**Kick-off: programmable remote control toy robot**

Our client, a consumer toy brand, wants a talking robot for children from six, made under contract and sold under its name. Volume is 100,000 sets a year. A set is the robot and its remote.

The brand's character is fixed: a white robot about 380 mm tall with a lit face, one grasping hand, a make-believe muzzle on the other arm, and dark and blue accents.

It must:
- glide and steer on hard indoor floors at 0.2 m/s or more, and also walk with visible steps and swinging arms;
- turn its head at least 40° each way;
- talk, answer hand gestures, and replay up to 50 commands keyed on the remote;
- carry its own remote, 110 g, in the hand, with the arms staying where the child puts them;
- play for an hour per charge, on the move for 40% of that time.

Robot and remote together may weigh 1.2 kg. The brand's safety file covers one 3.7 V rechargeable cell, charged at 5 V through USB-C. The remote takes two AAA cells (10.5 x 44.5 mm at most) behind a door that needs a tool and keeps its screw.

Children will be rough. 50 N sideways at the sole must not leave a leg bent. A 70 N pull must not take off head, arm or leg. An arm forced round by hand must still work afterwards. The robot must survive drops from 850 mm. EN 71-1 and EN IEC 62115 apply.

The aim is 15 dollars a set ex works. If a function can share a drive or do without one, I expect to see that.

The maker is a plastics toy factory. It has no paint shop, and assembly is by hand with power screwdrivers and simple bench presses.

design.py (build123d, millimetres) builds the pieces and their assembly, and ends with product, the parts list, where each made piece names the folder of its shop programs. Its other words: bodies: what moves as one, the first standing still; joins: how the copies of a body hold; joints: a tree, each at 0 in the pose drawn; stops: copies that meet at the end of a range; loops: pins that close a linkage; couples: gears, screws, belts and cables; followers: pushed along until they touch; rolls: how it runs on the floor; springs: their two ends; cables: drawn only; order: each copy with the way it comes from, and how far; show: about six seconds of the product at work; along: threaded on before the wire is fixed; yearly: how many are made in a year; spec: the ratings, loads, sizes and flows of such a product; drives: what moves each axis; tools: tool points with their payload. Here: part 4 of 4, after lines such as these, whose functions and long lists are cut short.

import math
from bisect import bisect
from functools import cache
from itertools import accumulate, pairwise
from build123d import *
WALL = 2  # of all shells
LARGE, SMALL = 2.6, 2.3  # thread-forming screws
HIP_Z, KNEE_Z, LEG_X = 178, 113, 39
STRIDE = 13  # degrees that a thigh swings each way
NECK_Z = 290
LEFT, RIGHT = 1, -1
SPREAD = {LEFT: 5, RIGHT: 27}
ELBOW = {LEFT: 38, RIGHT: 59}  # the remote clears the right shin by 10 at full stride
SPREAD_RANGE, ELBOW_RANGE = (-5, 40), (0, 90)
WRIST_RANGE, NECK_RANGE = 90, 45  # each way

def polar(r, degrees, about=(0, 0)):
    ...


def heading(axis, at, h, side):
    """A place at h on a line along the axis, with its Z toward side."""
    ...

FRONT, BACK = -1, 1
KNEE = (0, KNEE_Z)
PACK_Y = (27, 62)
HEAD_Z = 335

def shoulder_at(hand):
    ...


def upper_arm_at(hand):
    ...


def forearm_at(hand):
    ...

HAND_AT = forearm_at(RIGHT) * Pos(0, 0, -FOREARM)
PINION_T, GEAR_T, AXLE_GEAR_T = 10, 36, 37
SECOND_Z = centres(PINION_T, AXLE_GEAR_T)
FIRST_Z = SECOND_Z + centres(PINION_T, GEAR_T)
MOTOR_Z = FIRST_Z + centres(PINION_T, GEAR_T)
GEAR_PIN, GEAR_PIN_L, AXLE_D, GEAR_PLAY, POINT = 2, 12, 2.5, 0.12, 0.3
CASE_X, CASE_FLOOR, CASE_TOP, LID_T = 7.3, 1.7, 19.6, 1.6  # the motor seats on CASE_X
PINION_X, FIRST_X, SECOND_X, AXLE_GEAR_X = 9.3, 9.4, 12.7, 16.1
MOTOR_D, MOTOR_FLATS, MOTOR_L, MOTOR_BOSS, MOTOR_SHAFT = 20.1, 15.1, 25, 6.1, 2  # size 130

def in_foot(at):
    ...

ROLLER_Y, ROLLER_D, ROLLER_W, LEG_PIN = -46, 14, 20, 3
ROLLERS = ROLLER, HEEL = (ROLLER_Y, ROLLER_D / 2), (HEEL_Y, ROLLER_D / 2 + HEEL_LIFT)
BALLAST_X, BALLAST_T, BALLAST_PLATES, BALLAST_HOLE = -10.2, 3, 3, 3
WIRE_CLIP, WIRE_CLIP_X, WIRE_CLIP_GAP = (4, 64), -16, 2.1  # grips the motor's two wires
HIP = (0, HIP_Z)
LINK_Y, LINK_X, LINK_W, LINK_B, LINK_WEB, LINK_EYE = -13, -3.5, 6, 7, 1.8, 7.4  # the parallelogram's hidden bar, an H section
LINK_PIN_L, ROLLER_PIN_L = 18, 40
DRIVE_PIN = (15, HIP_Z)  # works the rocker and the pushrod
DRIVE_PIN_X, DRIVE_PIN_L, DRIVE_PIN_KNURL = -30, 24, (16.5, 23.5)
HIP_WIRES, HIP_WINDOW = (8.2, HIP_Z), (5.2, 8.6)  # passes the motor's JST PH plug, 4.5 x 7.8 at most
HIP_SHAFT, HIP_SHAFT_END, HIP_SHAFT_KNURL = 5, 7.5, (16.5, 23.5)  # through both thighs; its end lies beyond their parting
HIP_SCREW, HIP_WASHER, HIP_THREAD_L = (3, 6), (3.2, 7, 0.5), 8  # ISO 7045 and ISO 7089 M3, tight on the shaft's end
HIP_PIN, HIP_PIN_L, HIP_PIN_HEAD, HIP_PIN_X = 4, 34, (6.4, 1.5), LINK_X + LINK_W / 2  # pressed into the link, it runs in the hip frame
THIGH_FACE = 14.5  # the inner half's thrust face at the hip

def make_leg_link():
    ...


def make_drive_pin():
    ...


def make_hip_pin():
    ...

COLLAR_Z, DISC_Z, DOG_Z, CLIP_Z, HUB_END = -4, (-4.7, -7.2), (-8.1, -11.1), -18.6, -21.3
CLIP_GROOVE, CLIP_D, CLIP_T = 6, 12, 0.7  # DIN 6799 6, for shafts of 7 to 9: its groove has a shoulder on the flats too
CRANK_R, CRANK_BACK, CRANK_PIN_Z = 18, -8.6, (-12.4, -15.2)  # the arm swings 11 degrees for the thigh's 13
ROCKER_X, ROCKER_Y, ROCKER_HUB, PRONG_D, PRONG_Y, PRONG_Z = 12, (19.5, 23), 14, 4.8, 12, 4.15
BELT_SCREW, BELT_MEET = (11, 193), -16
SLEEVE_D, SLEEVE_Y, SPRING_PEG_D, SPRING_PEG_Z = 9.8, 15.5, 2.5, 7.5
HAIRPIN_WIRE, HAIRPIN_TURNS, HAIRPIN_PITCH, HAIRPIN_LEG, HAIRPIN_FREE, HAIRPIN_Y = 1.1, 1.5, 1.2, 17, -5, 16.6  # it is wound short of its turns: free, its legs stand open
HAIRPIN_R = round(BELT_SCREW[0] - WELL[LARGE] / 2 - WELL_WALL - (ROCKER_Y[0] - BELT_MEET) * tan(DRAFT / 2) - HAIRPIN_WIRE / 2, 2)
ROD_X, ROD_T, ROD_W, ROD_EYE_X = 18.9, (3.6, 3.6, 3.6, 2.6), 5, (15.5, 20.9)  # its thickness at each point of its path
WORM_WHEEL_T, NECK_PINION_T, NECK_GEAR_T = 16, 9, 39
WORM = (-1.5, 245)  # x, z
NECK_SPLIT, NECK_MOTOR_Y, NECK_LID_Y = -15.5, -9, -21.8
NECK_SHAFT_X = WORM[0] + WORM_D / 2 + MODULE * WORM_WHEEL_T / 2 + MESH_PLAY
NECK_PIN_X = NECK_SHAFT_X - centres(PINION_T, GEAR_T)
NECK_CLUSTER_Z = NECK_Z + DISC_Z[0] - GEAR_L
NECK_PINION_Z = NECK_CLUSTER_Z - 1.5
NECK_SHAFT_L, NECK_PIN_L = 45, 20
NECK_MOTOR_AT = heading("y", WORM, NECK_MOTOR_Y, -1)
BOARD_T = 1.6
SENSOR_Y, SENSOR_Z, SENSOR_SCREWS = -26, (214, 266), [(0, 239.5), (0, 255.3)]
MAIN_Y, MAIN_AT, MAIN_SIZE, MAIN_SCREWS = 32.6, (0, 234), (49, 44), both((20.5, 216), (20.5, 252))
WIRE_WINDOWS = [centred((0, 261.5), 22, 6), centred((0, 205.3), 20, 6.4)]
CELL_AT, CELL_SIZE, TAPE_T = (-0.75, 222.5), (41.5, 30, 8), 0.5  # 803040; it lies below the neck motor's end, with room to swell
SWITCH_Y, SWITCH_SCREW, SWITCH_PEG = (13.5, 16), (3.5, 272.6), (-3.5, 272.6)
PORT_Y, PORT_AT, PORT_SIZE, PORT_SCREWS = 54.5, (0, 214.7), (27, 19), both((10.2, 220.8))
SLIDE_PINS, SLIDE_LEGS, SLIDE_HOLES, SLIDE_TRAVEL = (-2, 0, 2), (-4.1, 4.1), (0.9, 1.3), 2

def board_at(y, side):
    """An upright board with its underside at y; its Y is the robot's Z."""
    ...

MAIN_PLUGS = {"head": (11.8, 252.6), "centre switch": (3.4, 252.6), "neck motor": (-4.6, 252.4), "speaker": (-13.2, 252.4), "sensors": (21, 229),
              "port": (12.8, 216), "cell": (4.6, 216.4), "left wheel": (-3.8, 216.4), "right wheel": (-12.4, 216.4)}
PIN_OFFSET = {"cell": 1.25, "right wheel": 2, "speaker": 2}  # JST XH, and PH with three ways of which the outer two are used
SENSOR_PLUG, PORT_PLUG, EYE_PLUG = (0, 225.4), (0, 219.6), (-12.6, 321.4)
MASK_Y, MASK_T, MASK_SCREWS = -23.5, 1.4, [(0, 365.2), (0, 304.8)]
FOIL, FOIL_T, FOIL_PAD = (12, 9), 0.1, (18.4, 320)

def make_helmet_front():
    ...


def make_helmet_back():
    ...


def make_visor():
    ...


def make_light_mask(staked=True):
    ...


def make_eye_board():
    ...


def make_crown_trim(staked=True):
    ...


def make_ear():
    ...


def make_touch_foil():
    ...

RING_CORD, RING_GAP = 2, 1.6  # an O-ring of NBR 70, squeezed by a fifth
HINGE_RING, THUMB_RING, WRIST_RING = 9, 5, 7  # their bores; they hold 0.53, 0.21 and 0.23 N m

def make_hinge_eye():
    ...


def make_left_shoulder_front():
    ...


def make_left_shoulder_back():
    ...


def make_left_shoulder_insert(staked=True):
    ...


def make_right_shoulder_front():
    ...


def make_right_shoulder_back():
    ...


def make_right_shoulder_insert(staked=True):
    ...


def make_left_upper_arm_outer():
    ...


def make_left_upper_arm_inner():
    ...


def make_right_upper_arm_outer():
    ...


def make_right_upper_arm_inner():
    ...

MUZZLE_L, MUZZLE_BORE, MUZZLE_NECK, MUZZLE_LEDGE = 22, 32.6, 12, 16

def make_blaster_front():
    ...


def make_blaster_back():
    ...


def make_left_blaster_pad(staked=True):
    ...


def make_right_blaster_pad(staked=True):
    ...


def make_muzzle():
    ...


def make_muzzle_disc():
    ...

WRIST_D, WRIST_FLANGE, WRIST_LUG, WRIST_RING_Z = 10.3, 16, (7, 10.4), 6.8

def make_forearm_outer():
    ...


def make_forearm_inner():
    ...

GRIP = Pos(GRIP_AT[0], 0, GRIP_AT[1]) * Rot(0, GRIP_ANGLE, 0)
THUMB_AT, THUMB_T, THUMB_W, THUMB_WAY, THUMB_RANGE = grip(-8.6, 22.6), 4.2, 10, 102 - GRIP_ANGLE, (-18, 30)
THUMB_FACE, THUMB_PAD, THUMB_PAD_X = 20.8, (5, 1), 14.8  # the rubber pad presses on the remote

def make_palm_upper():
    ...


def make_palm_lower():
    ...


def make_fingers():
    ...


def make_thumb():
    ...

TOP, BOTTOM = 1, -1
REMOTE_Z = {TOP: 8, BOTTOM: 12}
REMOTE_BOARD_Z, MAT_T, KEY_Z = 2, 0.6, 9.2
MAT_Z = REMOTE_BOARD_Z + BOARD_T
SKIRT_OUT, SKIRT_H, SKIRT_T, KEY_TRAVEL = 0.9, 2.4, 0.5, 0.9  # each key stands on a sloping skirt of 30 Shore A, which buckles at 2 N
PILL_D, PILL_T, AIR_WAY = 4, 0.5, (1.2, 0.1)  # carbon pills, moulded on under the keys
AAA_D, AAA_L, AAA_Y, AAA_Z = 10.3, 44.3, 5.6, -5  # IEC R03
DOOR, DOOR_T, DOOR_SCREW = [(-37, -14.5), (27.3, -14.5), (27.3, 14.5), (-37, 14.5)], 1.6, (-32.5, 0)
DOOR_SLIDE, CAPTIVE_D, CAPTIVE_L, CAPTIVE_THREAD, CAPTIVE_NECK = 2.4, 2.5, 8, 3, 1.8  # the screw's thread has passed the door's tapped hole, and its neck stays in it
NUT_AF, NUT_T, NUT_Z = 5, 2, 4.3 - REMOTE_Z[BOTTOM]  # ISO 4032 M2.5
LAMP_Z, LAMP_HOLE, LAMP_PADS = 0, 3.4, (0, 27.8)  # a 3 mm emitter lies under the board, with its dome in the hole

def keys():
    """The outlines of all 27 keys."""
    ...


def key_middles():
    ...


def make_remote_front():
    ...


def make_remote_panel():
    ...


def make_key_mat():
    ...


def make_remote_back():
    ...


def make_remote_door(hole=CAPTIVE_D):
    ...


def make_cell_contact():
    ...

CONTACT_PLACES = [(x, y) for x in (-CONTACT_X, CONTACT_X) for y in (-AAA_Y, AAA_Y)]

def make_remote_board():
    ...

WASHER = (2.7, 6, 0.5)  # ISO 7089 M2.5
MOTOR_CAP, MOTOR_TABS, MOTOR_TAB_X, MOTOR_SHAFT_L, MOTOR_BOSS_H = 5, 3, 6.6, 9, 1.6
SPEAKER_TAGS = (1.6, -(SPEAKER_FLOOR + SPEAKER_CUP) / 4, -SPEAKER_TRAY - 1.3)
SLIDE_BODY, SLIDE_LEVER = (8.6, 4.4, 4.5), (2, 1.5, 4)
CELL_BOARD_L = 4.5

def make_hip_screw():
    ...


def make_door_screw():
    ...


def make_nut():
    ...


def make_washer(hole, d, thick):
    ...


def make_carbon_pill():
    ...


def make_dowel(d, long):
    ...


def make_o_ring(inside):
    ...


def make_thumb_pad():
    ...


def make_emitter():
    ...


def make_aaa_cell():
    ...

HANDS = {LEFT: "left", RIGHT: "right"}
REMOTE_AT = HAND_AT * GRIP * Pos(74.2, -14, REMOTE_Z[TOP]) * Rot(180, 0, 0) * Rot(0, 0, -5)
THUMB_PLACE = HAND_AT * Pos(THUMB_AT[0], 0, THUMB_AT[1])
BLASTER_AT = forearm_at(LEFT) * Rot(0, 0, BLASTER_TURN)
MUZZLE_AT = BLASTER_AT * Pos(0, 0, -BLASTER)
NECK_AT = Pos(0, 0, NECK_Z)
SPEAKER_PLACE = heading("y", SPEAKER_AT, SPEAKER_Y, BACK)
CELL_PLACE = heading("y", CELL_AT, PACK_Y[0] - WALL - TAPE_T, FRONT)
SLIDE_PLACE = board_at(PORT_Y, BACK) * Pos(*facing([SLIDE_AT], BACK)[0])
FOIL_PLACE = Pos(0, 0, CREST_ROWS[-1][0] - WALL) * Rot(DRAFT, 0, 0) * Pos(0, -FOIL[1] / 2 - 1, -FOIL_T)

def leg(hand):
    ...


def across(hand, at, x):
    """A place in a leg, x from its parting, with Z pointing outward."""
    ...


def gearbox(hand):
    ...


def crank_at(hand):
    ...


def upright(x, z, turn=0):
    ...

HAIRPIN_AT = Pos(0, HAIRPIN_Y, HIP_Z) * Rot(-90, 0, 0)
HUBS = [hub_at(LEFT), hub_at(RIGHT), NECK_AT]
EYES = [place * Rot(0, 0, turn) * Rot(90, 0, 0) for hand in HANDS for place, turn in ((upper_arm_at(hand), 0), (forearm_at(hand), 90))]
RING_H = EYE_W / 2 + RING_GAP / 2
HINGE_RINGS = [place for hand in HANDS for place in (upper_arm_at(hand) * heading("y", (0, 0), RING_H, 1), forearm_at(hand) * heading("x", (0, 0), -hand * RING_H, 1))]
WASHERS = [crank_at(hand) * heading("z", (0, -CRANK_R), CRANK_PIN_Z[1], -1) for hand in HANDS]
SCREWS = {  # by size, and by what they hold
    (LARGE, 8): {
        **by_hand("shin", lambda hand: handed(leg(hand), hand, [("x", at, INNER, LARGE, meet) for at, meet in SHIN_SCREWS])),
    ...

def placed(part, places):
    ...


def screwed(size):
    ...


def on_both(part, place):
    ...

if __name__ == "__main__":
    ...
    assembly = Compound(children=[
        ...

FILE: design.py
        *placed(make_dowel(LEG_PIN, ROLLER_PIN_L), [across(hand, at, -ROLLER_PIN_L / 2) for at in ROLLERS for hand in HANDS]),  # Roller pin
        *on_both(make_leg_link(), lambda hand: leg(hand) * heading("x", (LINK_Y, KNEE_Z), hand * LINK_X, 1)),  # Leg link
        *on_both(make_dowel(LEG_PIN, LINK_PIN_L), lambda hand: across(hand, (LINK_Y, KNEE_Z), -LINK_PIN_L / 2)),  # Link pin
        *on_both(make_drive_pin(), lambda hand: across(hand, DRIVE_PIN, DRIVE_PIN_X)),  # Drive pin
        *on_both(make_hip_pin(), lambda hand: across(hand, (LINK_Y, HIP_Z), HIP_PIN_X)),  # Hip pin
        *on_both(make_washer(*HIP_WASHER), lambda hand: across(hand, HIP, HIP_SHAFT_END)),  # Hip washer
        *on_both(make_hip_screw(), lambda hand: across(hand, HIP, HIP_SHAFT_END + HIP_WASHER[2])),  # Hip screw
        # Head
        Pos() * make_helmet_front(),  # Helmet front-1
        Pos() * make_helmet_back(),  # Helmet back-1
        Pos() * make_visor(),  # Visor-1
        Pos() * make_light_mask(),  # Light mask-1
        board_at(MASK_Y + MASK_T + BOARD_T, FRONT) * make_eye_board(),  # Eye board-1
        Pos() * make_crown_trim(),  # Crown trim-1
        *placed(make_ear(), [Pos(0, 0, HEAD_Z) * Rot(0, turn, 0) for turn in (0, 180)]),  # Ear
        FOIL_PLACE * make_touch_foil(),  # Touch foil-1
        # Arms
        shoulder_at(LEFT) * make_left_shoulder_front(),  # Left shoulder front-1
        shoulder_at(LEFT) * make_left_shoulder_back(),  # Left shoulder back-1
        shoulder_at(LEFT) * make_left_shoulder_insert(),  # Left shoulder insert-1
        shoulder_at(RIGHT) * make_right_shoulder_front(),  # Right shoulder front-1
        shoulder_at(RIGHT) * make_right_shoulder_back(),  # Right shoulder back-1
        shoulder_at(RIGHT) * make_right_shoulder_insert(),  # Right shoulder insert-1
        upper_arm_at(LEFT) * make_left_upper_arm_outer(),  # Left upper arm outer-1
        upper_arm_at(LEFT) * make_left_upper_arm_inner(),  # Left upper arm inner-1
        upper_arm_at(RIGHT) * make_right_upper_arm_outer(),  # Right upper arm outer-1
        upper_arm_at(RIGHT) * make_right_upper_arm_inner(),  # Right upper arm inner-1
        *placed(make_hinge_eye(), EYES),  # Hinge eye
        *placed(make_o_ring(HINGE_RING), HINGE_RINGS),  # Friction ring
        BLASTER_AT * make_blaster_front(),  # Blaster front-1
        BLASTER_AT * make_blaster_back(),  # Blaster back-1
        BLASTER_AT * make_left_blaster_pad(),  # Left blaster pad-1
        BLASTER_AT * make_right_blaster_pad(),  # Right blaster pad-1
        MUZZLE_AT * make_muzzle(),  # Muzzle-1
        MUZZLE_AT * heading("z", (0, 0), -MUZZLE_LEDGE, -1) * make_muzzle_disc(),  # Muzzle disc-1
        forearm_at(RIGHT) * make_forearm_outer(),  # Forearm outer-1
        forearm_at(RIGHT) * make_forearm_inner(),  # Forearm inner-1
        HAND_AT * make_palm_upper(),  # Palm upper-1
        HAND_AT * make_palm_lower(),  # Palm lower-1
        HAND_AT * GRIP * make_fingers(),  # Fingers-1
        THUMB_PLACE * make_thumb(),  # Thumb-1
        THUMB_PLACE * heading("y", (0, 0), RING_H, 1) * make_o_ring(THUMB_RING),  # Thumb ring-1
        HAND_AT * GRIP * Pos(THUMB_PAD_X, 0, THUMB_FACE) * make_thumb_pad(),  # Thumb pad-1
        HAND_AT * Pos(0, 0, WRIST_RING_Z) * make_o_ring(WRIST_RING),  # Wrist ring-1
        # Remote
        REMOTE_AT * make_remote_front(),  # Remote front-1
        REMOTE_AT * make_remote_back(),  # Remote back-1
        REMOTE_AT * make_remote_panel(),  # Remote panel-1
        REMOTE_AT * make_key_mat(),  # Key mat-1
        *placed(make_carbon_pill(), [REMOTE_AT * Pos(*at, MAT_Z + KEY_TRAVEL) for at in key_middles()]),  # Carbon pill
        REMOTE_AT * make_remote_door(),  # Remote door-1
        REMOTE_AT * heading("z", DOOR_SCREW, -REMOTE_Z[BOTTOM] - DOOR_T, -1) * make_door_screw(),  # Door screw-1
        REMOTE_AT * Pos(*DOOR_SCREW, NUT_Z) * make_nut(),  # Door nut-1
        REMOTE_AT * Pos(0, 0, REMOTE_BOARD_Z) * make_remote_board(),  # Remote board-1
        REMOTE_AT * Pos(*LAMP_PADS, LAMP_Z) * make_emitter(),  # Emitter-1
        *placed(make_cell_contact(), [REMOTE_AT * Pos(x, y, REMOTE_BOARD_Z) * Rot(0, 0, 180 * (x > 0)) for x, y in CONTACT_PLACES]),  # Cell contact
        *placed(make_aaa_cell(), [REMOTE_AT * heading("x", (way * AAA_Y, AAA_Z), -way * AAA_L / 2, way) for way in (-1, 1)]),  # AAA cell
        # Fasteners
        *placed(make_washer(*WASHER), WASHERS),  # Washer
        *screwed((LARGE, 8)),  # Screw 2.6x8
        *screwed((LARGE, 16)),  # Screw 2.6x16
        *screwed((SMALL, 8)),  # Screw 2.3x8
        *screwed((SMALL, 7)),  # Screw 2.3x7
    ])


# ---------------------------------------------------------------- Product

WHITE, DARK, BLACK, BLUE, NATURAL = "#f4f4f2 plastic", "#434447 plastic", "#101012 plastic", "#3aa8dc plastic", "#e9e6dc plastic"
POM = "acetal (POM)"
handed_names = lambda *names: [f"{hand} {name}" for name in names for hand in ("Left", "Right")]

MADE = {
    ("ABS", WHITE): ["Torso front", "Torso back", "Helmet front", "Helmet back", "Blaster front", "Blaster back", "Forearm outer", "Forearm inner", "Remote front", "Remote back", "Remote door",
                     *handed_names("shin outer", "shin inner", "thigh outer", "thigh inner", "shoulder front", "shoulder back", "upper arm outer", "upper arm inner")],
    ("ABS", DARK): ["Buckle", "Back cover", "Ankle disc", "Ear", "Muzzle", "Muzzle disc", "Palm upper", "Palm lower", "Fingers", "Thumb", *handed_names("rib trim", "thigh pad", "blaster pad")],
    ("ABS", BLACK): ["Light mask", "Crown trim", "Remote panel", "Speaker ring", "Wheel", "Roller"],
    ("ABS", BLUE): ["Toe insert", *handed_names("shoulder insert")],
    ("ABS", NATURAL): ["Gear case", "Gear lid", "Neck case", "Neck lid", "Hip frame"],
    ("PC", BLACK): ["Hexagon window", "Square window", "Light guide"],
    ("PC", "#404046 clear"): ["Visor"],
    (POM, NATURAL): ["Pinion", "Axle gear", "Worm", "Neck gear", "Clutch hub", "Neck hub", "Crank", "Rocker", "Leg link", "Hinge eye", *handed_names("pushrod")],
    ("PA6", NATURAL): ["Cluster gear", "Neck cluster", "Worm wheel", "Clutch dog", "Neck dog"],
    ("TPE", "black rubber"): ["Tyre"],
    ("silicone", "#1590dc rubber"): ["Key mat"],
    ("spring steel", "steel"): ["Arm spring", "Neck spring", "Hairpin spring"],
    ("cold-heading steel C10C", "nickel"): ["Axle", "Neck shaft"],
    ("bolt steel 23MnB4", "nickel"): ["Drive pin", "Hip pin", "Hip shaft"],
    ("steel DC01", "zinc steel"): ["Ballast"],
    ("copper", "copper"): ["Touch foil"],
    ("stainless spring steel 301", "nickel"): ["Cell contact"],
    ("FR4", "green"): ["Main board", "Sensor board", "Port board", "Remote board"],
    ("FR4", "black"): ["Eye board"],
}
UNITS = {
    "small brushed DC motor 130, 3.7 V, 11000 rpm unloaded, knurled shaft": {"Motor": ("steel", "zinc steel", 16.6), "Motor shaft": ("steel", "steel", 0.27)},
    "lithium polymer pouch cell 803040, 3.7 V, 1000 mAh, with protection board and thermistor": {"Cell": ("foil pouch, lithium polymer", "silver foil", 19), "Cell protection": ("circuit board under polyimide tape", "yellow tape", 0.75)},
    "small loudspeaker 36 x 5.5, 8 ohm, 0.5 W": {"Speaker basket": ("zinc steel", "zinc steel", 8.5), "Speaker cone": ("polyester film", "black", 0.26), "Speaker gasket": ("grey board", "grey", 0.15), "Speaker terminals": ("epoxy board with solder pads", "green", 0.06)},
    "slide switch SPDT, 8.6 x 4.4, 2 mm travel, lever 4": {"Slide switch": ("zinc steel", "zinc steel", 0.37), "Slide lever": ("pom", "black plastic", 0.04)},
    "leaf switch with a V tip, normally open, closes after 0.5 of 1.5 mm, 12 V 0.1 A": {"Centre switch": ("nylon with bronze leaves", "black plastic", 0.3)},
    f"conductive carbon pill for keypads {PILL_D} x {PILL_T}, under 100 ohm": {"Carbon pill": ("carbon-filled silicone", "black rubber", 0.008)},
    f"captive pan head screw M{CAPTIVE_D} x {CAPTIVE_L}, cross recess, waisted shank, thread {CAPTIVE_THREAD} long": {"Door screw": ("steel", "zinc steel", 0.45)},
    "infrared LED 3 mm, 940 nm, 50 mA, leads bent at right angles": {"Emitter": ("epoxy with tinned leads", "black plastic", 0.1)},
    "double-sided foam tape 28 x 20 x 0.5": {"Foam tape": ("foam", "white", 0.05)},
}
DOWELS = {"Gear pin": (GEAR_PIN, GEAR_PIN_L), "Neck pin": (GEAR_PIN, NECK_PIN_L), "Roller pin": (LEG_PIN, ROLLER_PIN_L), "Link pin": (LEG_PIN, LINK_PIN_L)}

pieces = {name: {"folder": name.lower().replace(" ", "_"), "material": material, "finish": finish} for (material, finish), names in MADE.items() for name in names}
pieces |= {name: {"bought": unit, "material": material, "finish": finish, "grams": grams} for unit, parts in UNITS.items() for name, (material, finish, grams) in parts.items()}
pieces |= {name: {"bought": f"ISO2338 {d}x{long}"} for name, (d, long) in DOWELS.items()}
pieces |= {f"Screw {d}x{long}": {"bought": f"TAPPING {d}x{long}"} for d, long in SCREWS}
pieces |= {name: {"bought": f"ORING {inside}x{RING_CORD}"} for name, inside in (("Friction ring", HINGE_RING), ("Thumb ring", THUMB_RING), ("Wrist ring", WRIST_RING))}
pieces |= {"Washer": {"bought": "ISO7089 M2.5"}, "Clip": {"bought": f"DIN6799 {CLIP_GROOVE}"}, "AAA cell": {"bought": "CELL AAA"}, "Thumb pad": {"bought": "FOOT {}x{}".format(*THUMB_PAD)}}
pieces |= {"Hip screw": {"bought": "ISO7045 M{}x{}".format(*HIP_SCREW)}, "Hip washer": {"bought": f"ISO7089 M{HIP_SCREW[0]}"}, "Door nut": {"bought": f"ISO4032 M{CAPTIVE_D}"}}
pieces["Door screw"]["threads"] = [{"male": True, "d": CAPTIVE_D, "pitch": 0.45, "from": [0, 0, CAPTIVE_THREAD - CAPTIVE_L], "to": [0, 0, -CAPTIVE_L]}]
for name in ("Light mask", "Buckle", "Crown trim", "Ankle disc", *handed_names("rib trim", "thigh pad", "shoulder insert", "blaster pad")):
    pieces[name]["set"] = True
pieces["Cell contact"]["flexible"] = pieces["Speaker cone"]["flexible"] = True


def screws(*holding):
    return [f"Screw {d}x{long}-{k}" for (d, long), groups in SCREWS.items() for k, what in enumerate((what for what, places in groups.items() for _ in places), 1) if what in holding]


def copies(k, *names):
    return [f"{name}-{k}" for name in names]


def one(*names):
    return copies(1, *names)


def point(place, *at):
    return [round(c, 3) for c in (place * Pos(*at)).position]


def direction(place, *way):
    return [round(c, 5) for c in (place * Pos(*way)).position - place.position]


def joint(name, on, place, moves=None, kind="hinge", **more):
    """A joint along the Z of a place."""
    return {"name": name, "type": kind, "on": on, "moves": moves or name, "at": point(place), "axis": direction(place, 0, 0, 1), **more}


def geared(follows, drive, teeth, between):
    return {"follows": follows, "drive": drive, "ratio": -teeth[1] / teeth[0], "between": between}


def put(names, place, *way, travel=40, **more):
    return {"put": [names] if isinstance(names, str) else names, "from": direction(place, *way), "travel": travel, **more}


def group(name, first, *steps):
    return {"group": name, "steps": [{"put": [first] if isinstance(first, str) else first}, *steps]}


def less(span, pose):
    return [end - pose for end in span]


ROBOT, ALONG_X, ALONG_Y = Pos(), Rot(0, 90, 0), Rot(-90, 0, 0)
SPEAKER = one("Speaker basket", "Speaker cone", "Speaker gasket", "Speaker terminals")
bodies = {"torso": []}
joints, loops, couples, stops, followers, springs, joins, drives, order = [], [], [], [], [], [], [], [], []


def sprung(k, spring, dog, hub):
    return {"copy": spring, "from": [dog, point(HUBS[k - 1], 0, 0, DOG_Z[1])], "to": [hub, point(HUBS[k - 1], 0, 0, CLIP_Z)]}


def clutch_group(name, k, hub, *rings):
    return group(name, hub, *(put(copy, HUBS[k - 1], 0, 0, -1) for copy in rings), put(f"Clip-{k}", HUBS[k - 1], -1, 0, 0))


# Legs. A 130 motor gives 0.8 mN m at 8000 rpm and 0.4 A, and 1.6 mN m at the 0.74 A to which its bridge limits it; each spur stage passes on 92%.
RATED, PEAK = 0.0008, 0.0016
WHEEL_RATIO = (GEAR_T / PINION_T) ** 2 * AXLE_GEAR_T / PINION_T
for k, (hand, side) in enumerate(HANDS.items(), 1):
    Side, box = side.capitalize(), gearbox(hand)
    shin, thigh = one(f"{Side} shin outer", f"{Side} shin inner"), one(f"{Side} thigh outer", f"{Side} thigh inner", f"{Side} thigh pad")
    first, second = f"Cluster gear-{k}", f"Cluster gear-{k + 2}"
    ballast = [f"Ballast-{k + 2 * n}" for n in range(BALLAST_PLATES)]
    gear_pins, roller_pins, rollers = ([f"{name}-{k}", f"{name}-{k + 2}"] for name in ("Gear pin", "Roller pin", "Roller"))
    bodies |= {
        f"{side} thigh": [*thigh, f"Drive pin-{k}", *screws(f"{side} thigh")],
        f"{side} link": copies(k, "Leg link", "Hip pin"),
        f"{side} shin": [*shin, *gear_pins, *roller_pins, *ballast, *copies(k, "Gear case", "Gear lid", "Motor", "Toe insert", "Ankle disc", "Link pin"), *screws(*(f"{side} {what}" for what in ("shin", "gear case", "gear lid", "ballast")))],
        f"{side} wheel": copies(k, "Axle", "Axle gear", "Wheel", "Tyre"),
        f"{side} second gear": [second],
        f"{side} first gear": [first],
        f"{side} rotor": copies(k, "Motor shaft", "Pinion"),
        f"{side} roller": rollers[:1],
        f"{side} heel roller": rollers[1:],
    }
    pivot = lambda at, x=0: leg(hand) * heading("x", at, hand * x, 1)
    joints += [
        joint(f"{side} hip", "torso", pivot(HIP, -THIGH_FACE / 2), f"{side} thigh", **({"range": [-STRIDE, STRIDE], "holds_by": "load"} if hand == LEFT else {})),
        joint(f"{side} link", "torso", pivot((LINK_Y, HIP_Z), LINK_X)),
        joint(f"{side} knee", f"{side} thigh", pivot(KNEE), f"{side} shin"),
        joint(f"{side} roller", f"{side} shin", pivot(ROLLER)),
        joint(f"{side} heel roller", f"{side} shin", pivot(HEEL)),
        *(joint(f"{side} {name}", f"{side} shin", pivot(in_foot((0, z)), x)) for name, z, x in (("wheel", 0, FIRST_X), ("second gear", SECOND_Z, SECOND_X), ("first gear", FIRST_Z, FIRST_X), ("rotor", MOTOR_Z, CASE_X))),
    ]
    slot = (hand * ROCKER_X, DRIVE_PIN[0], HIP_Z)
    loops += [
        {"between": [f"{side} link", f"{side} shin"], "at": point(pivot((LINK_Y, KNEE_Z), LINK_X)), "axis": [1, 0, 0]},
        {"between": ["rocker", f"{side} thigh"], "type": "slot", "at": list(slot), "axis": [1, 0, 0], "along": [-slot[1], slot[0], 0]},
    ]
    couples += [
        geared(f"{side} second gear", f"{side} wheel", (PINION_T, AXLE_GEAR_T), [second, f"Axle gear-{k}"]),
        geared(f"{side} first gear", f"{side} second gear", (PINION_T, GEAR_T), [first, second]),
        geared(f"{side} rotor", f"{side} first gear", (PINION_T, GEAR_T), [f"Pinion-{k}", first]),
    ]
    drives.append({"joint": f"{side} wheel", "by": copies(k, "Motor", "Motor shaft"), "rated": round(RATED * WHEEL_RATIO * 0.92**3, 3), "peak": round(PEAK * WHEEL_RATIO * 0.92**3, 3), "speed": round(8000 * 6 / WHEEL_RATIO)})
    pressed = [copies(k, *names) for names in (("Pinion", "Motor shaft"), ("Axle gear", "Axle"), ("Wheel", "Axle"))]
    pressed += [*([pin, f"Gear case-{k}"] for pin in gear_pins), [f"Link pin-{k}", shin[0]]]
    pressed += [[f"Drive pin-{k}", thigh[1]], copies(k, "Hip pin", "Leg link")]
    joins += [*([*copy_pair, "press"] for copy_pair in pressed), [f"Ankle disc-{k}", shin[0], "stake"], [thigh[2], thigh[0], "stake"]]
    inward, outward = (lambda names: put(names, box, -1, 0, 0, travel=70)), (lambda names: put(names, box, 1, 0, 0, travel=70))
    order += [
        group(f"{side} wheel", f"Wheel-{k}", inward(f"Tyre-{k}")),
        group(f"{side} drive", f"Gear case-{k}", inward(copies(k, "Motor", "Motor shaft")), *map(outward, (f"Pinion-{k}", gear_pins, first, second, f"Axle-{k}", f"Axle gear-{k}", f"Gear lid-{k}", screws(f"{side} gear lid"))), inward(f"@{side} wheel")),
        group(f"{side} shin cover", shin[1], *map(outward, (*ballast, screws(f"{side} ballast")))),
        group(f"{side} link", f"Leg link-{k}", outward(f"Hip pin-{k}")),
        group(f"{side} shin", shin[0], outward(f"Ankle disc-{k}"), *map(inward, (f"@{side} drive", screws(f"{side} gear case"), [*roller_pins, f"Link pin-{k}"], [*rollers, f"Toe insert-{k}"], f"@{side} link", f"@{side} shin cover", screws(f"{side} shin")))),
        group(f"{side} thigh cover", thigh[0], outward(f"Hip washer-{k}"), outward(thigh[2])),
        group(f"{side} leg", f"@{side} shin", inward(thigh[1]), inward(f"Drive pin-{k}"), outward(f"@{side} thigh cover"), inward(screws(f"{side} thigh"))),
    ]
stops += [{"joint": "left hip", "at": at, "between": ["Left thigh inner-1", "Hip pin-1"]} for at in (-STRIDE, STRIDE)]
bodies["rocker"] = ["Rocker-1"]
joints.append(joint("rocker", "torso", heading("y", HIP, ROCKER_Y[0], BACK)))
joins.append([*one("Hip shaft", "Hip frame"), "press"])
springs.append({"copy": "Hairpin spring-1", "window": True, "from": ["torso", point(HAIRPIN_AT, HAIRPIN_R, HIP_Z - BELT_SCREW[1], 0)], "to": ["rocker", point(HAIRPIN_AT, -HAIRPIN_R, -SPRING_PEG_Z, HAIRPIN_TURNS * HAIRPIN_PITCH)]})
order += [group("hip frame", "Hip frame-1", put("Hip shaft-1", Pos(), 1, 0, 0, travel=100)), group("rocker", "Rocker-1", put("Hairpin spring-1", Pos(), 0, -1, 0))]

# Forearms
PALM_COPIES, BLASTER_COPIES, FOREARM_COPIES = one("Palm upper", "Palm lower"), one("Blaster front", "Blaster back"), one("Forearm outer", "Forearm inner")
BLASTER_PADS = one(*handed_names("blaster pad"))
FOREARMS = {LEFT: [*BLASTER_COPIES, *BLASTER_PADS, *one("Muzzle", "Muzzle disc"), *screws("blaster front", "blaster back")], RIGHT: [*FOREARM_COPIES, *screws("forearm")]}
joins += [*([pad, "Blaster front-1", "stake"] for pad in BLASTER_PADS), ["Muzzle disc-1", "Muzzle-1", "glue"]]
order += [
    group("muzzle", "Muzzle-1", put("Muzzle disc-1", MUZZLE_AT, 0, 0, -1)),
    group("left forearm", "Blaster front-1", put(BLASTER_PADS, MUZZLE_AT, 0, -1, 0), *(put(names, MUZZLE_AT, 0, 1, 0) for names in ("Hinge eye-2", "@muzzle", "Blaster back-1", screws("blaster back"))), put(screws("blaster front"), MUZZLE_AT, 0, -1, 0)),
    group("thumb", "Thumb-1", put("Thumb pad-1", HAND_AT * GRIP, 0, 0, -1)),
    group("hand", "Palm upper-1", *(put(names, HAND_AT, 0, 1, 0) for names in ("Fingers-1", "@thumb", "Thumb ring-1", "Palm lower-1", screws("palm"))), put("Wrist ring-1", HAND_AT, 0, 0, 1)),
    group("right forearm", "Forearm outer-1", *(put(names, forearm_at(RIGHT), 1, 0, 0) for names in ("Hinge eye-4", "@hand", "Forearm inner-1", screws("forearm")))),
]

# Arms. The thigh swings the crank through the pushrod, and the crank the arm through the clutch
for k, (hand, side) in enumerate(HANDS.items(), 1):
    Side, crank = side.capitalize(), crank_at(hand)
    shoulder, arm = one(f"{Side} shoulder front", f"{Side} shoulder back", f"{Side} shoulder insert"), one(f"{Side} upper arm outer", f"{Side} upper arm inner")
    eyes, rings = ([f"{name}-{2 * k - 1}", f"{name}-{2 * k}"] for name in ("Hinge eye", "Friction ring"))
    bodies |= {
        f"{side} shoulder": [*shoulder, rings[0], *copies(k, "Clutch hub", "Clip", "Arm spring"), *screws(f"{side} shoulder")],
        f"{side} crank": [*copies(k, "Crank", "Washer"), *screws(f"{side} crank")],
        f"{side} dog": [f"Clutch dog-{k}"],
        f"{side} pushrod": [f"{Side} pushrod-1"],
        f"{side} upper arm": [*arm, eyes[0], rings[1], *screws(f"{side} upper arm")],
        f"{side} forearm": [eyes[1], *FOREARMS[hand]],
    }
    ranges = {"spread": less(SPREAD_RANGE, SPREAD[hand]), "elbow": less(ELBOW_RANGE, ELBOW[hand])}
    wide = {f"{side} spread": ranges["spread"][1]}  # a child who swings the arm all round spreads it to pass the head
    joints += [
        joint(f"{side} swing", "torso", crank * Pos(0, 0, COLLAR_Z), f"{side} crank"),
        joint(f"{side} clutch", f"{side} crank", crank * Pos(0, 0, DISC_Z[0]), f"{side} shoulder", holds_by=copies(k, "Clutch dog", "Crank"), after=wide | ({"right elbow": ranges["elbow"][0]} if hand == RIGHT else {})),
        joint(f"{side} dog", f"{side} shoulder", crank * Pos(0, 0, DOG_Z[0]), kind="slide", range=[DOG_Z[0] - DISC_Z[1], 0]),
        joint(f"{side} pushrod", f"{side} thigh", heading("x", DRIVE_PIN, hand * ROD_X, 1), kind="ball"),
        joint(f"{side} spread", f"{side} shoulder", upper_arm_at(hand) * Rot(hand * 90, 0, 0), f"{side} upper arm", range=ranges["spread"], holds_by=[rings[0], eyes[0]]),
        joint(f"{side} elbow", f"{side} upper arm", forearm_at(hand) * Rot(0, -90, 0), f"{side} forearm", range=ranges["elbow"], holds_by=[rings[1], eyes[1]], after=wide if hand == RIGHT else {}),
    ]
    loops.append({"between": [f"{side} pushrod", f"{side} crank"], "type": "ball", "at": point(crank, 0, -CRANK_R, sum(CRANK_PIN_Z) / 2), "axis": direction(crank, 0, 0, 1)})
    followers.append({"joint": f"{side} dog", "between": copies(k, "Clutch dog", "Crank"), "toward": 1})
    springs.append(sprung(k, f"Arm spring-{k}", f"{side} dog", f"{side} shoulder"))
    meeting = {"spread": [eyes[0], shoulder[0]], "elbow": [eyes[1], arm[0]]}
    stops += [{"joint": f"{side} {name}", "at": at, "between": meeting[name]} for name, span in ranges.items() for at in span]
    joins.append([shoulder[2], shoulder[0], "stake"])
    order += [
        group(f"{side} upper arm", arm[0], *(put(names, upper_arm_at(hand), -hand, 0, 0, travel=70) for names in (eyes[0], f"@{side} forearm", rings[1], arm[1], screws(f"{side} upper arm")))),
        clutch_group(f"{side} clutch", k, *copies(k, "Clutch hub", "Crank", "Clutch dog", "Arm spring")),
        group(f"{side} arm", shoulder[0], put(shoulder[2], shoulder_at(hand), 0, -1, 0), *(put(names, shoulder_at(hand), 0, 1, 0, travel=130) for names in (f"@{side} clutch", f"@{side} upper arm", rings[0], shoulder[1], screws(f"{side} shoulder"))),
              *(put(names, crank, 0, 0, -1) for names in (f"{Side} pushrod-1", f"Washer-{k}", screws(f"{side} crank")))),
    ]

# Hand and remote
CONTACTS, AAA_CELLS = [f"Cell contact-{k}" for k in range(1, 5)], ["AAA cell-1", "AAA cell-2"]
PILLS = [f"Carbon pill-{k + 1}" for k in range(len(keys()))]
WRIST_SPAN = [-WRIST_RANGE, WRIST_RANGE]
bodies |= {
    "hand": [*PALM_COPIES, "Fingers-1", "Wrist ring-1", "Thumb ring-1", *screws("palm")],
    "thumb": one("Thumb", "Thumb pad"),
    "remote": [*one("Remote front", "Remote back", "Remote panel", "Key mat", "Remote door", "Remote board", "Emitter", "Door screw", "Door nut"), *PILLS, *CONTACTS, *AAA_CELLS, *screws("remote")],
}
joints += [
    joint("wrist", "right forearm", HAND_AT, "hand", range=WRIST_SPAN, holds_by=["Wrist ring-1", "Forearm inner-1"]),
    joint("thumb", "hand", THUMB_PLACE * ALONG_Y, range=list(THUMB_RANGE), holds_by=["Thumb ring-1", "Thumb-1"]),
    joint("remote", "hand", HAND_AT * GRIP * Pos(10, 0, 10) * ALONG_X, kind="slide", range=[0, 22], loose=True),
]
stops += [{"joint": "wrist", "at": at, "between": [palm, "Forearm inner-1"]} for at, palm in zip(WRIST_SPAN, PALM_COPIES[::-1])]
stops += [{"joint": "thumb", "at": at, "between": ["Thumb-1", "Palm upper-1"]} for at in THUMB_RANGE]
joins += [[*one("Thumb pad", "Thumb"), "glue"], *([copy, "Remote board-1", "solder"] for copy in (*CONTACTS, "Emitter-1"))]
joins += [[*one("Door nut", "Remote back"), "press"], *(["Key mat-1", pill, "overmould"] for pill in PILLS)]
from_behind = lambda names: put(names, REMOTE_AT, 0, 0, -1)
order += [
    group("remote board", "Remote board-1", from_behind([*CONTACTS, "Emitter-1"])),
    group("key mat", "Key mat-1", from_behind(PILLS)),
    group("remote back", "Remote back-1", put("Door nut-1", REMOTE_AT, 0, 0, 1)),
    group("remote", "Remote front-1", *map(from_behind, ("Remote panel-1", "@key mat", "@remote board", "@remote back", screws("remote"), AAA_CELLS)),
          {"put": ["Remote door-1"], "path": [direction(REMOTE_AT, -DOOR_SLIDE, 0, 0), direction(REMOTE_AT, 0, 0, -20)]}, from_behind("Door screw-1")),
]

# Head and neck. The worm passes on 35%. The clutch between gear and head slips at 0.11 N m; it has no joint here and turns with the head
NECK_RATIO = WORM_WHEEL_T * GEAR_T / PINION_T * NECK_GEAR_T / NECK_PINION_T
EARS = ["Ear-1", "Ear-2"]
bodies |= {
    "head": [*one("Helmet front", "Helmet back", "Visor", "Light mask", "Eye board", "Crown trim", "Touch foil", "Neck hub", "Neck gear", "Neck dog", "Neck spring"), *EARS, "Clip-3", *screws("helmet", "mask")],
    "neck cluster": ["Neck cluster-1"],
    "neck shaft": ["Neck shaft-1", "Worm wheel-1", "Pinion-3"],
    "neck rotor": ["Motor shaft-3", "Worm-1"],
    "power switch": ["Slide lever-1"],
}
joints += [
    joint("neck", "torso", NECK_AT, "head", range=[-NECK_RANGE, NECK_RANGE]),
    joint("neck cluster", "torso", upright(NECK_PIN_X, NECK_CLUSTER_Z)),
    joint("neck shaft", "torso", upright(NECK_SHAFT_X, NECK_PINION_Z)),
    joint("neck rotor", "torso", NECK_MOTOR_AT),
    joint("power switch", "torso", SLIDE_PLACE * Pos(0, 0, SLIDE_BODY[2]) * ALONG_X, kind="slide", range=[-SLIDE_TRAVEL, 0]),
]
couples += [
    geared("neck cluster", "neck", (NECK_PINION_T, NECK_GEAR_T), ["Neck cluster-1", "Neck gear-1"]),
    geared("neck shaft", "neck cluster", (PINION_T, GEAR_T), ["Pinion-3", "Neck cluster-1"]),
    geared("neck rotor", "neck shaft", (1, WORM_WHEEL_T), ["Worm-1", "Worm wheel-1"]),
]
drives.append({"joint": "neck", "by": copies(3, "Motor", "Motor shaft"), "rated": round(RATED * NECK_RATIO * 0.35 * 0.92**2, 3), "peak": 0.11, "speed": round(8000 * 6 / NECK_RATIO)})
stops += [{"joint": "neck", "at": at, "between": one("Neck dog", "Torso back")} for at in (-NECK_RANGE, NECK_RANGE)]
springs.append(sprung(3, "Neck spring-1", "head", "head"))
TRIMS, WINDOWS = one(*handed_names("rib trim"), "Buckle"), one("Hexagon window", "Square window", "Light guide")
joins += [[*copy_pair, "stake"] for copy_pair in (*([copy, "Torso front-1"] for copy in TRIMS), one("Crown trim", "Helmet front"), one("Light mask", "Eye board"))]
joins += [[*copy_pair, "press"] for copy_pair in (["Worm-1", "Motor shaft-3"], one("Worm wheel", "Neck shaft"), ["Pinion-3", "Neck shaft-1"])]
joins += [[window, "Torso front-1", "glue"] for window in WINDOWS]
joins += [[*one("Cell protection", "Cell"), "solder"], [*one("Slide switch", "Port board"), "solder"], *([*one(*names), "glue"] for names in (("Touch foil", "Helmet front"), ("Foam tape", "Torso back"), ("Cell", "Foam tape")))]

front, behind = (lambda names: put(names, ROBOT, 0, -1, 0, travel=80)), (lambda names: put(names, ROBOT, 0, 1, 0, travel=150))
order += [
    clutch_group("neck clutch", 3, *one("Neck hub", "Neck gear", "Neck dog", "Neck spring")),
    group("eyes", "Eye board-1", front("Light mask-1")),
    group("helmet back", "Helmet back-1", front(EARS)),
    group("head", "Helmet front-1", front("Crown trim-1"), *map(behind, ("Visor-1", "@eyes", screws("mask"))), {"put": ["Touch foil-1"], "path": [[0, 0, -1], [0, 30, 0]]},
          *map(behind, ("@neck clutch", "@helmet back", screws("helmet")))),
    group("neck shaft", "Neck shaft-1", put("Worm wheel-1", ROBOT, 0, 0, -1), put("Pinion-3", ROBOT, 0, 0, 1)),
    group("neck drive", "Neck case-1", behind(copies(3, "Motor", "Motor shaft")), front("Worm-1"), {"put": ["@neck shaft"], "path": [[0, 0, 6], [0, -30, 0]]}, front("Neck pin-1"), front("Neck lid-1"), put("Neck cluster-1", ROBOT, 0, 0, 1)),
    group("torso back", "Torso back-1", *map(front, ("Centre switch-1", screws("switch"), "Foam tape-1", one("Cell", "Cell protection")))),
    group("port", "Port board-1", behind(one("Slide switch", "Slide lever"))),
    group("cover", "Back cover-1", *map(front, (SPEAKER, "Speaker ring-1", screws("speaker"), "@port", screws("port board")))),
    {"put": ["Torso front-1"]},
    front([*TRIMS, *WINDOWS]),
    *map(behind, ("Sensor board-1", screws("sensor board"), "@neck drive", screws("neck drive"), "@hip frame", "@left arm", "@right arm", "@head")),
    *({"put": [f"@{side} leg"], "path": [[hand * 26, 0, 0], [0, 0, -60]]} for hand, side in HANDS.items()),  # each slides onto the shaft, then its hip pin finds the frame, then its drive pin the pushrod
    *(put(f"Hip screw-{k}", ROBOT, hand, 0, 0, travel=20) for k, hand in enumerate(HANDS, 1)),
    *map(behind, ("@rocker", "@torso back", screws("torso"), "Main board-1", screws("main board"), "@cover", screws("cover"))),
    put("@remote", HAND_AT * GRIP, 1, 0, 0),
]

# Electrics
# CELL, 3.7 V, 1000 mAh: through its protection board, a JST XH plug (3 A; it fits no other socket) and a resettable fuse that holds 2 A, to BAT.
# BAT: charged with 0.3 A from the port board's USB-C socket (5 V), over the 3-core port cable, which also carries the slide switch.
# VM, 3.7 V, 1.5 A with all running and 2.7 A peak: BAT behind three transistors that the slide switch turns off. It is the hard stop; the remote's stop key ends all moves.
#   Wheel motors, 0.4 A running: the two bridges of U4, a pair of wires down each leg.  Neck motor: a bridge of U5, a pair of wires.
#   Both are DRV8833 (1.5 A a bridge from 2.7 V, with PWM). A shunt at each bridge limits start and stall to 0.74 A, and the controller reads it:
#   it cuts a motor that stays at the limit for 1 s. It ramps every start and stop over 0.25 s, 0.1 g, which is under the 0.14 g that lift the toes.
#   Speaker, 8 ohm: the amplifier U3, a pair of wires.
# 3.3 V, 0.25 A, from the regulator U6: controller and flash; eye board over the 5-core cable through the neck (the touch foil is its pigtail, in the same helmet half);
#   infrared emitters, receiver and microphone over the 6-core cable; the centre switch over a pair of wires.
# The remote has two AAA cells, 3 V, 0.1 A, on contacts in its board, behind a transistor that blocks reversed cells.
# Speaker and port leads have service loops, so the back cover can stand 50 off while they are plugged in.
# Each harness ends in a keyed JST plug at its boards, and neighbouring sockets differ; only its wires are drawn, into the socket
WIRE_D, WIRE_GAP, SOCKET_H, LOOP_Y = 1, 0.55, 2.5, 46
TOP_WINDOW_Z, LOW_WINDOW_Z = ((low[1] + high[1]) / 2 for low, _, high, _ in WIRE_WINDOWS)


def cable(d, colour, *runs):
    """runs: (body, point, ...). It passes each point in the direction from the one before to the one after."""
    carriers, points = zip(*((body, Vector(*p)) for body, *run in runs for p in run))
    ways = [(after - before).normalized() for before, after in zip((points[0], *points), (*points[1:], points[-1]))]
    return {"d": d, "finish": f"{colour} plastic", "through": [[body, [round(c, 2) for c in p], [round(c, 3) for c in way]] for body, p, way in zip(carriers, points, ways)]}


def to_main(plug, x, z, aside=0):
    """Through the back wall at x, z and over the main board's edge into a socket."""
    u, v = MAIN_PLUGS[plug]
    return [(x, PACK_Y[0] - WALL - 2, z), (x, MAIN_Y + 2, z), (x, LOOP_Y - 5, z), ((x + u + aside) / 2, LOOP_Y + abs(x - u) / 8, (z + v) / 2), *socket(plug, aside)]


def socket(plug, aside=0):
    (u, v), aside = MAIN_PLUGS[plug], aside * PIN_OFFSET.get(plug, 1)
    return [(u + aside, LOOP_Y - 5, v), (u + aside, MAIN_Y + BOARD_T + SOCKET_H, v)]


def leg_wire(hand, way, colour):
    side, gap, tab = HANDS[hand], way * WIRE_GAP, in_foot((0, MOTOR_Z + way * MOTOR_TAB_X))
    in_leg = lambda *points: [(hand * (LEG_X + x + gap), y + gap, z) for x, y, z in points]
    end, plug = CASE_X - MOTOR_L - MOTOR_TABS + 1, MAIN_PLUGS[f"{side} wheel"]
    start = [(hand * (LEG_X + end), y, z) for y, z in ([(tab[0], tab[1] + 1), (tab[0] - 1.5, tab[1] + 5)] if way > 0 else [(tab[0] - 1, tab[1] - 0.6), (9, 39.5), (4.5, 47)])]
    shin = in_leg(*((WIRE_CLIP_X, WIRE_CLIP[0], WIRE_CLIP[1] + dz) for dz in (-3, 3)), (-5, 1, 84), (2.6, -7.1, 101), (2.6, -7.1, KNEE_Z))
    thigh = in_leg((2.6, -7.1, 124), (2.6, -4, 138), (-1, 8, 154), (-3.5, 8.5, 169), (-9, *HIP_WIRES), (-THIGH_FACE, *HIP_WIRES))
    x = plug[0] / 2 + 0.5 + gap
    torso = [(hand * (19 + gap), HIP_WIRES[0] + gap, HIP_Z), (hand * (9 + gap), HIP_WIRES[0] + gap, HIP_Z + 0.5), (hand * 3 + gap, 9, 187), (hand * 3 + gap, 11, 199), *to_main(f"{side} wheel", x, LOW_WINDOW_Z, way)]
    return cable(WIRE_D, colour, (f"{side} shin", *start, *shin), (f"{side} thigh", *thigh), ("torso", *torso))


cables = []

for way, colour in ((1, "red"), (-1, "black")):
    gap, tab_x, tab_y = way * WIRE_GAP, WORM[0] + way * MOTOR_TAB_X, NECK_MOTOR_Y + MOTOR_L + MOTOR_TABS - 1
    tag, lead = point(SPEAKER_PLACE, way * SPEAKER_TAGS[0], *SPEAKER_TAGS[1:]), point(CELL_PLACE, (CELL_SIZE[0] - CELL_BOARD_L) / 2, way * 1.5 - 8, CELL_SIZE[2] / 2 + 1.8)
    cables += [
        *(leg_wire(hand, way, colour) for hand in HANDS),
        cable(WIRE_D, colour, ("torso", (tab_x, tab_y, WORM[1] + 1), (tab_x, tab_y, WORM[1] + 6), (gap - 5, tab_y, 258), *to_main("neck motor", gap - 5, TOP_WINDOW_Z, way))),
        cable(WIRE_D, colour, ("torso", lead, (lead[0], lead[1] - 3, lead[2]), (10 + gap, 13, 211 + gap), (3 + gap, 16, 206.5), *to_main("cell", 3 + gap, LOW_WINDOW_Z, way))),
        cable(WIRE_D, colour, ("torso", tag, (tag[0], tag[1] - 3, tag[2]), (gap, LOOP_Y + 3, 246), (gap - 2, LOOP_Y + 1.5, 231), (-9, LOOP_Y + 1, 225 - gap), (-16 - gap, LOOP_Y + 1, 232), (-15 - gap, LOOP_Y + 1, 247), *socket("speaker", way))),
        cable(WIRE_D, "yellow", ("torso", (gap, sum(SWITCH_Y) / 2, SWITCH_SCREW[1] - 2.4), (gap, sum(SWITCH_Y) / 2, 267.5), (gap, 18, 263), *to_main("centre switch", gap, TOP_WINDOW_Z, 0.75 * way))),
    ]
EYE_BACK, CORE_D, CORE_PITCH, ZH_PITCH = MASK_Y + MASK_T + BOARD_T, 0.7, 0.75, 1.5


def head_core(k):
    (x, z), off = EYE_PLUG, k * CORE_PITCH
    plug = [(x - k * ZH_PITCH, EYE_BACK + h, z + 1) for h in (SOCKET_H, 7)]
    bundle = polar(0.9 * CORE_PITCH, 90 - 72 * k)
    through_neck = [(x / 2 + off, -4, 319 + k / 2), (off, 0, 308), *((*bundle, NECK_Z + h) for h in (6, -8, HUB_END))]
    over_board = [(8 + off, LOOP_Y - off, 257 + off), *socket("head", -k * ZH_PITCH)]  # half a twist: pin 1 goes to pin 1
    return ("head", *plug, *through_neck), ("torso", (off + 0.5, 2, 263.5), (off + 3, 11, TOP_WINDOW_Z), *to_main("head", off + 4, TOP_WINDOW_Z)[:3], *over_board)


def sensor_core(k):
    (x, z), (u, v), off = SENSOR_PLUG, MAIN_PLUGS["sensors"], k * CORE_PITCH
    plug = [(x - k * ZH_PITCH, SENSOR_Y + BOARD_T + h, z + 1) for h in (SOCKET_H, 8)]
    over_board = [(off + 8, 42, 207), (15 + off, LOOP_Y + 3, 217 - off), *((u, y, v - k * ZH_PITCH) for _, y, _ in socket("sensors"))]
    twist = (off + 3, off - 3, 218 + off)  # half a twist: pin 1 goes to pin 1
    return [("torso", *plug, twist, (off + 7, 9, 207), *to_main("sensors", off + 7, LOW_WINDOW_Z)[:2], *over_board)]


def port_core(k):
    x, z = PORT_PLUG
    plug = [(x + k * ZH_PITCH, y, z + 1) for y in (PORT_Y - BOARD_T - SOCKET_H, LOOP_Y + 2)]
    return [("torso", *plug, (3 + k, LOOP_Y - 1, 227), (4.5 + k, LOOP_Y, 244), (10, LOOP_Y, 250 - k), (15.5 - k, LOOP_Y, 244), (14 - k, LOOP_Y + 1, 222), *socket("port", -k * ZH_PITCH))]


for core, count in ((head_core, 5), (sensor_core, 6), (port_core, 3)):
    cables += [cable(CORE_D, colour, *core(k - (count - 1) / 2)) for k, colour in zip(range(count), ("red", "black", "yellow", "green", "blue", "white"))]
cables.append(cable(CORE_D, "white", ("head", point(FOIL_PLACE), point(FOIL_PLACE, 0, 0, -6), (11, -3, 336), *((FOIL_PAD[0], EYE_BACK + h, FOIL_PAD[1]) for h in (6, 0)))))

step = lambda hip, roll: {"move": {"left hip": hip, "roll": roll}, "seconds": 0.5}

product = {
    "name": "Programmable toy robot with remote",
    "yearly": 100000,
    "pieces": pieces,
    "bodies": bodies,
    "joins": joins,
    "joints": joints,
    "loops": loops,
    "couples": couples,
    "stops": stops,
    "followers": followers,
    "springs": springs,
    "drives": drives,
    "tools": [{"on": "Fingers-1", "at": point(HAND_AT * GRIP, 12, 0, 10), "payload_kg": 0.11}],
    "rolls": {"along": [0, -1, 0], "wheels": [[f"{side} {name}", f"{copy}-{k}"] for k, side in enumerate(HANDS.values(), 1) for name, copy in (("wheel", "Tyre"), ("roller", "Roller"))]},
    "cables": cables,
    "order": order,
    "show": [
        {"light": True, "seconds": 0.3},
        {"move": {"neck": 40}, "seconds": 0.6},
        {"move": {"neck": -40}, "seconds": 0.7},
        {"move": {"neck": 0, "left hip": STRIDE - 1, "roll": 15}, "seconds": 0.4},
        *(step((STRIDE - 1) * (-1) ** k, 15 + 30 * k) for k in range(1, 4)),
        {"move": {"left hip": 0, "roll": 120}, "seconds": 0.3},
        {"move": {"left clutch": -48, "left spread": 25, "left elbow": 40, "right clutch": 24, "wrist": -25, "neck": 25}, "seconds": 1},
        {"move": dict.fromkeys(["roll", "left clutch", "left spread", "left elbow", "right clutch", "wrist", "neck"], 0), "seconds": 1.2},
    ],
    "spec": {"size": [None, None, 380], "grams": 1017, "volts": 3.7, "run_hours": 1},
}
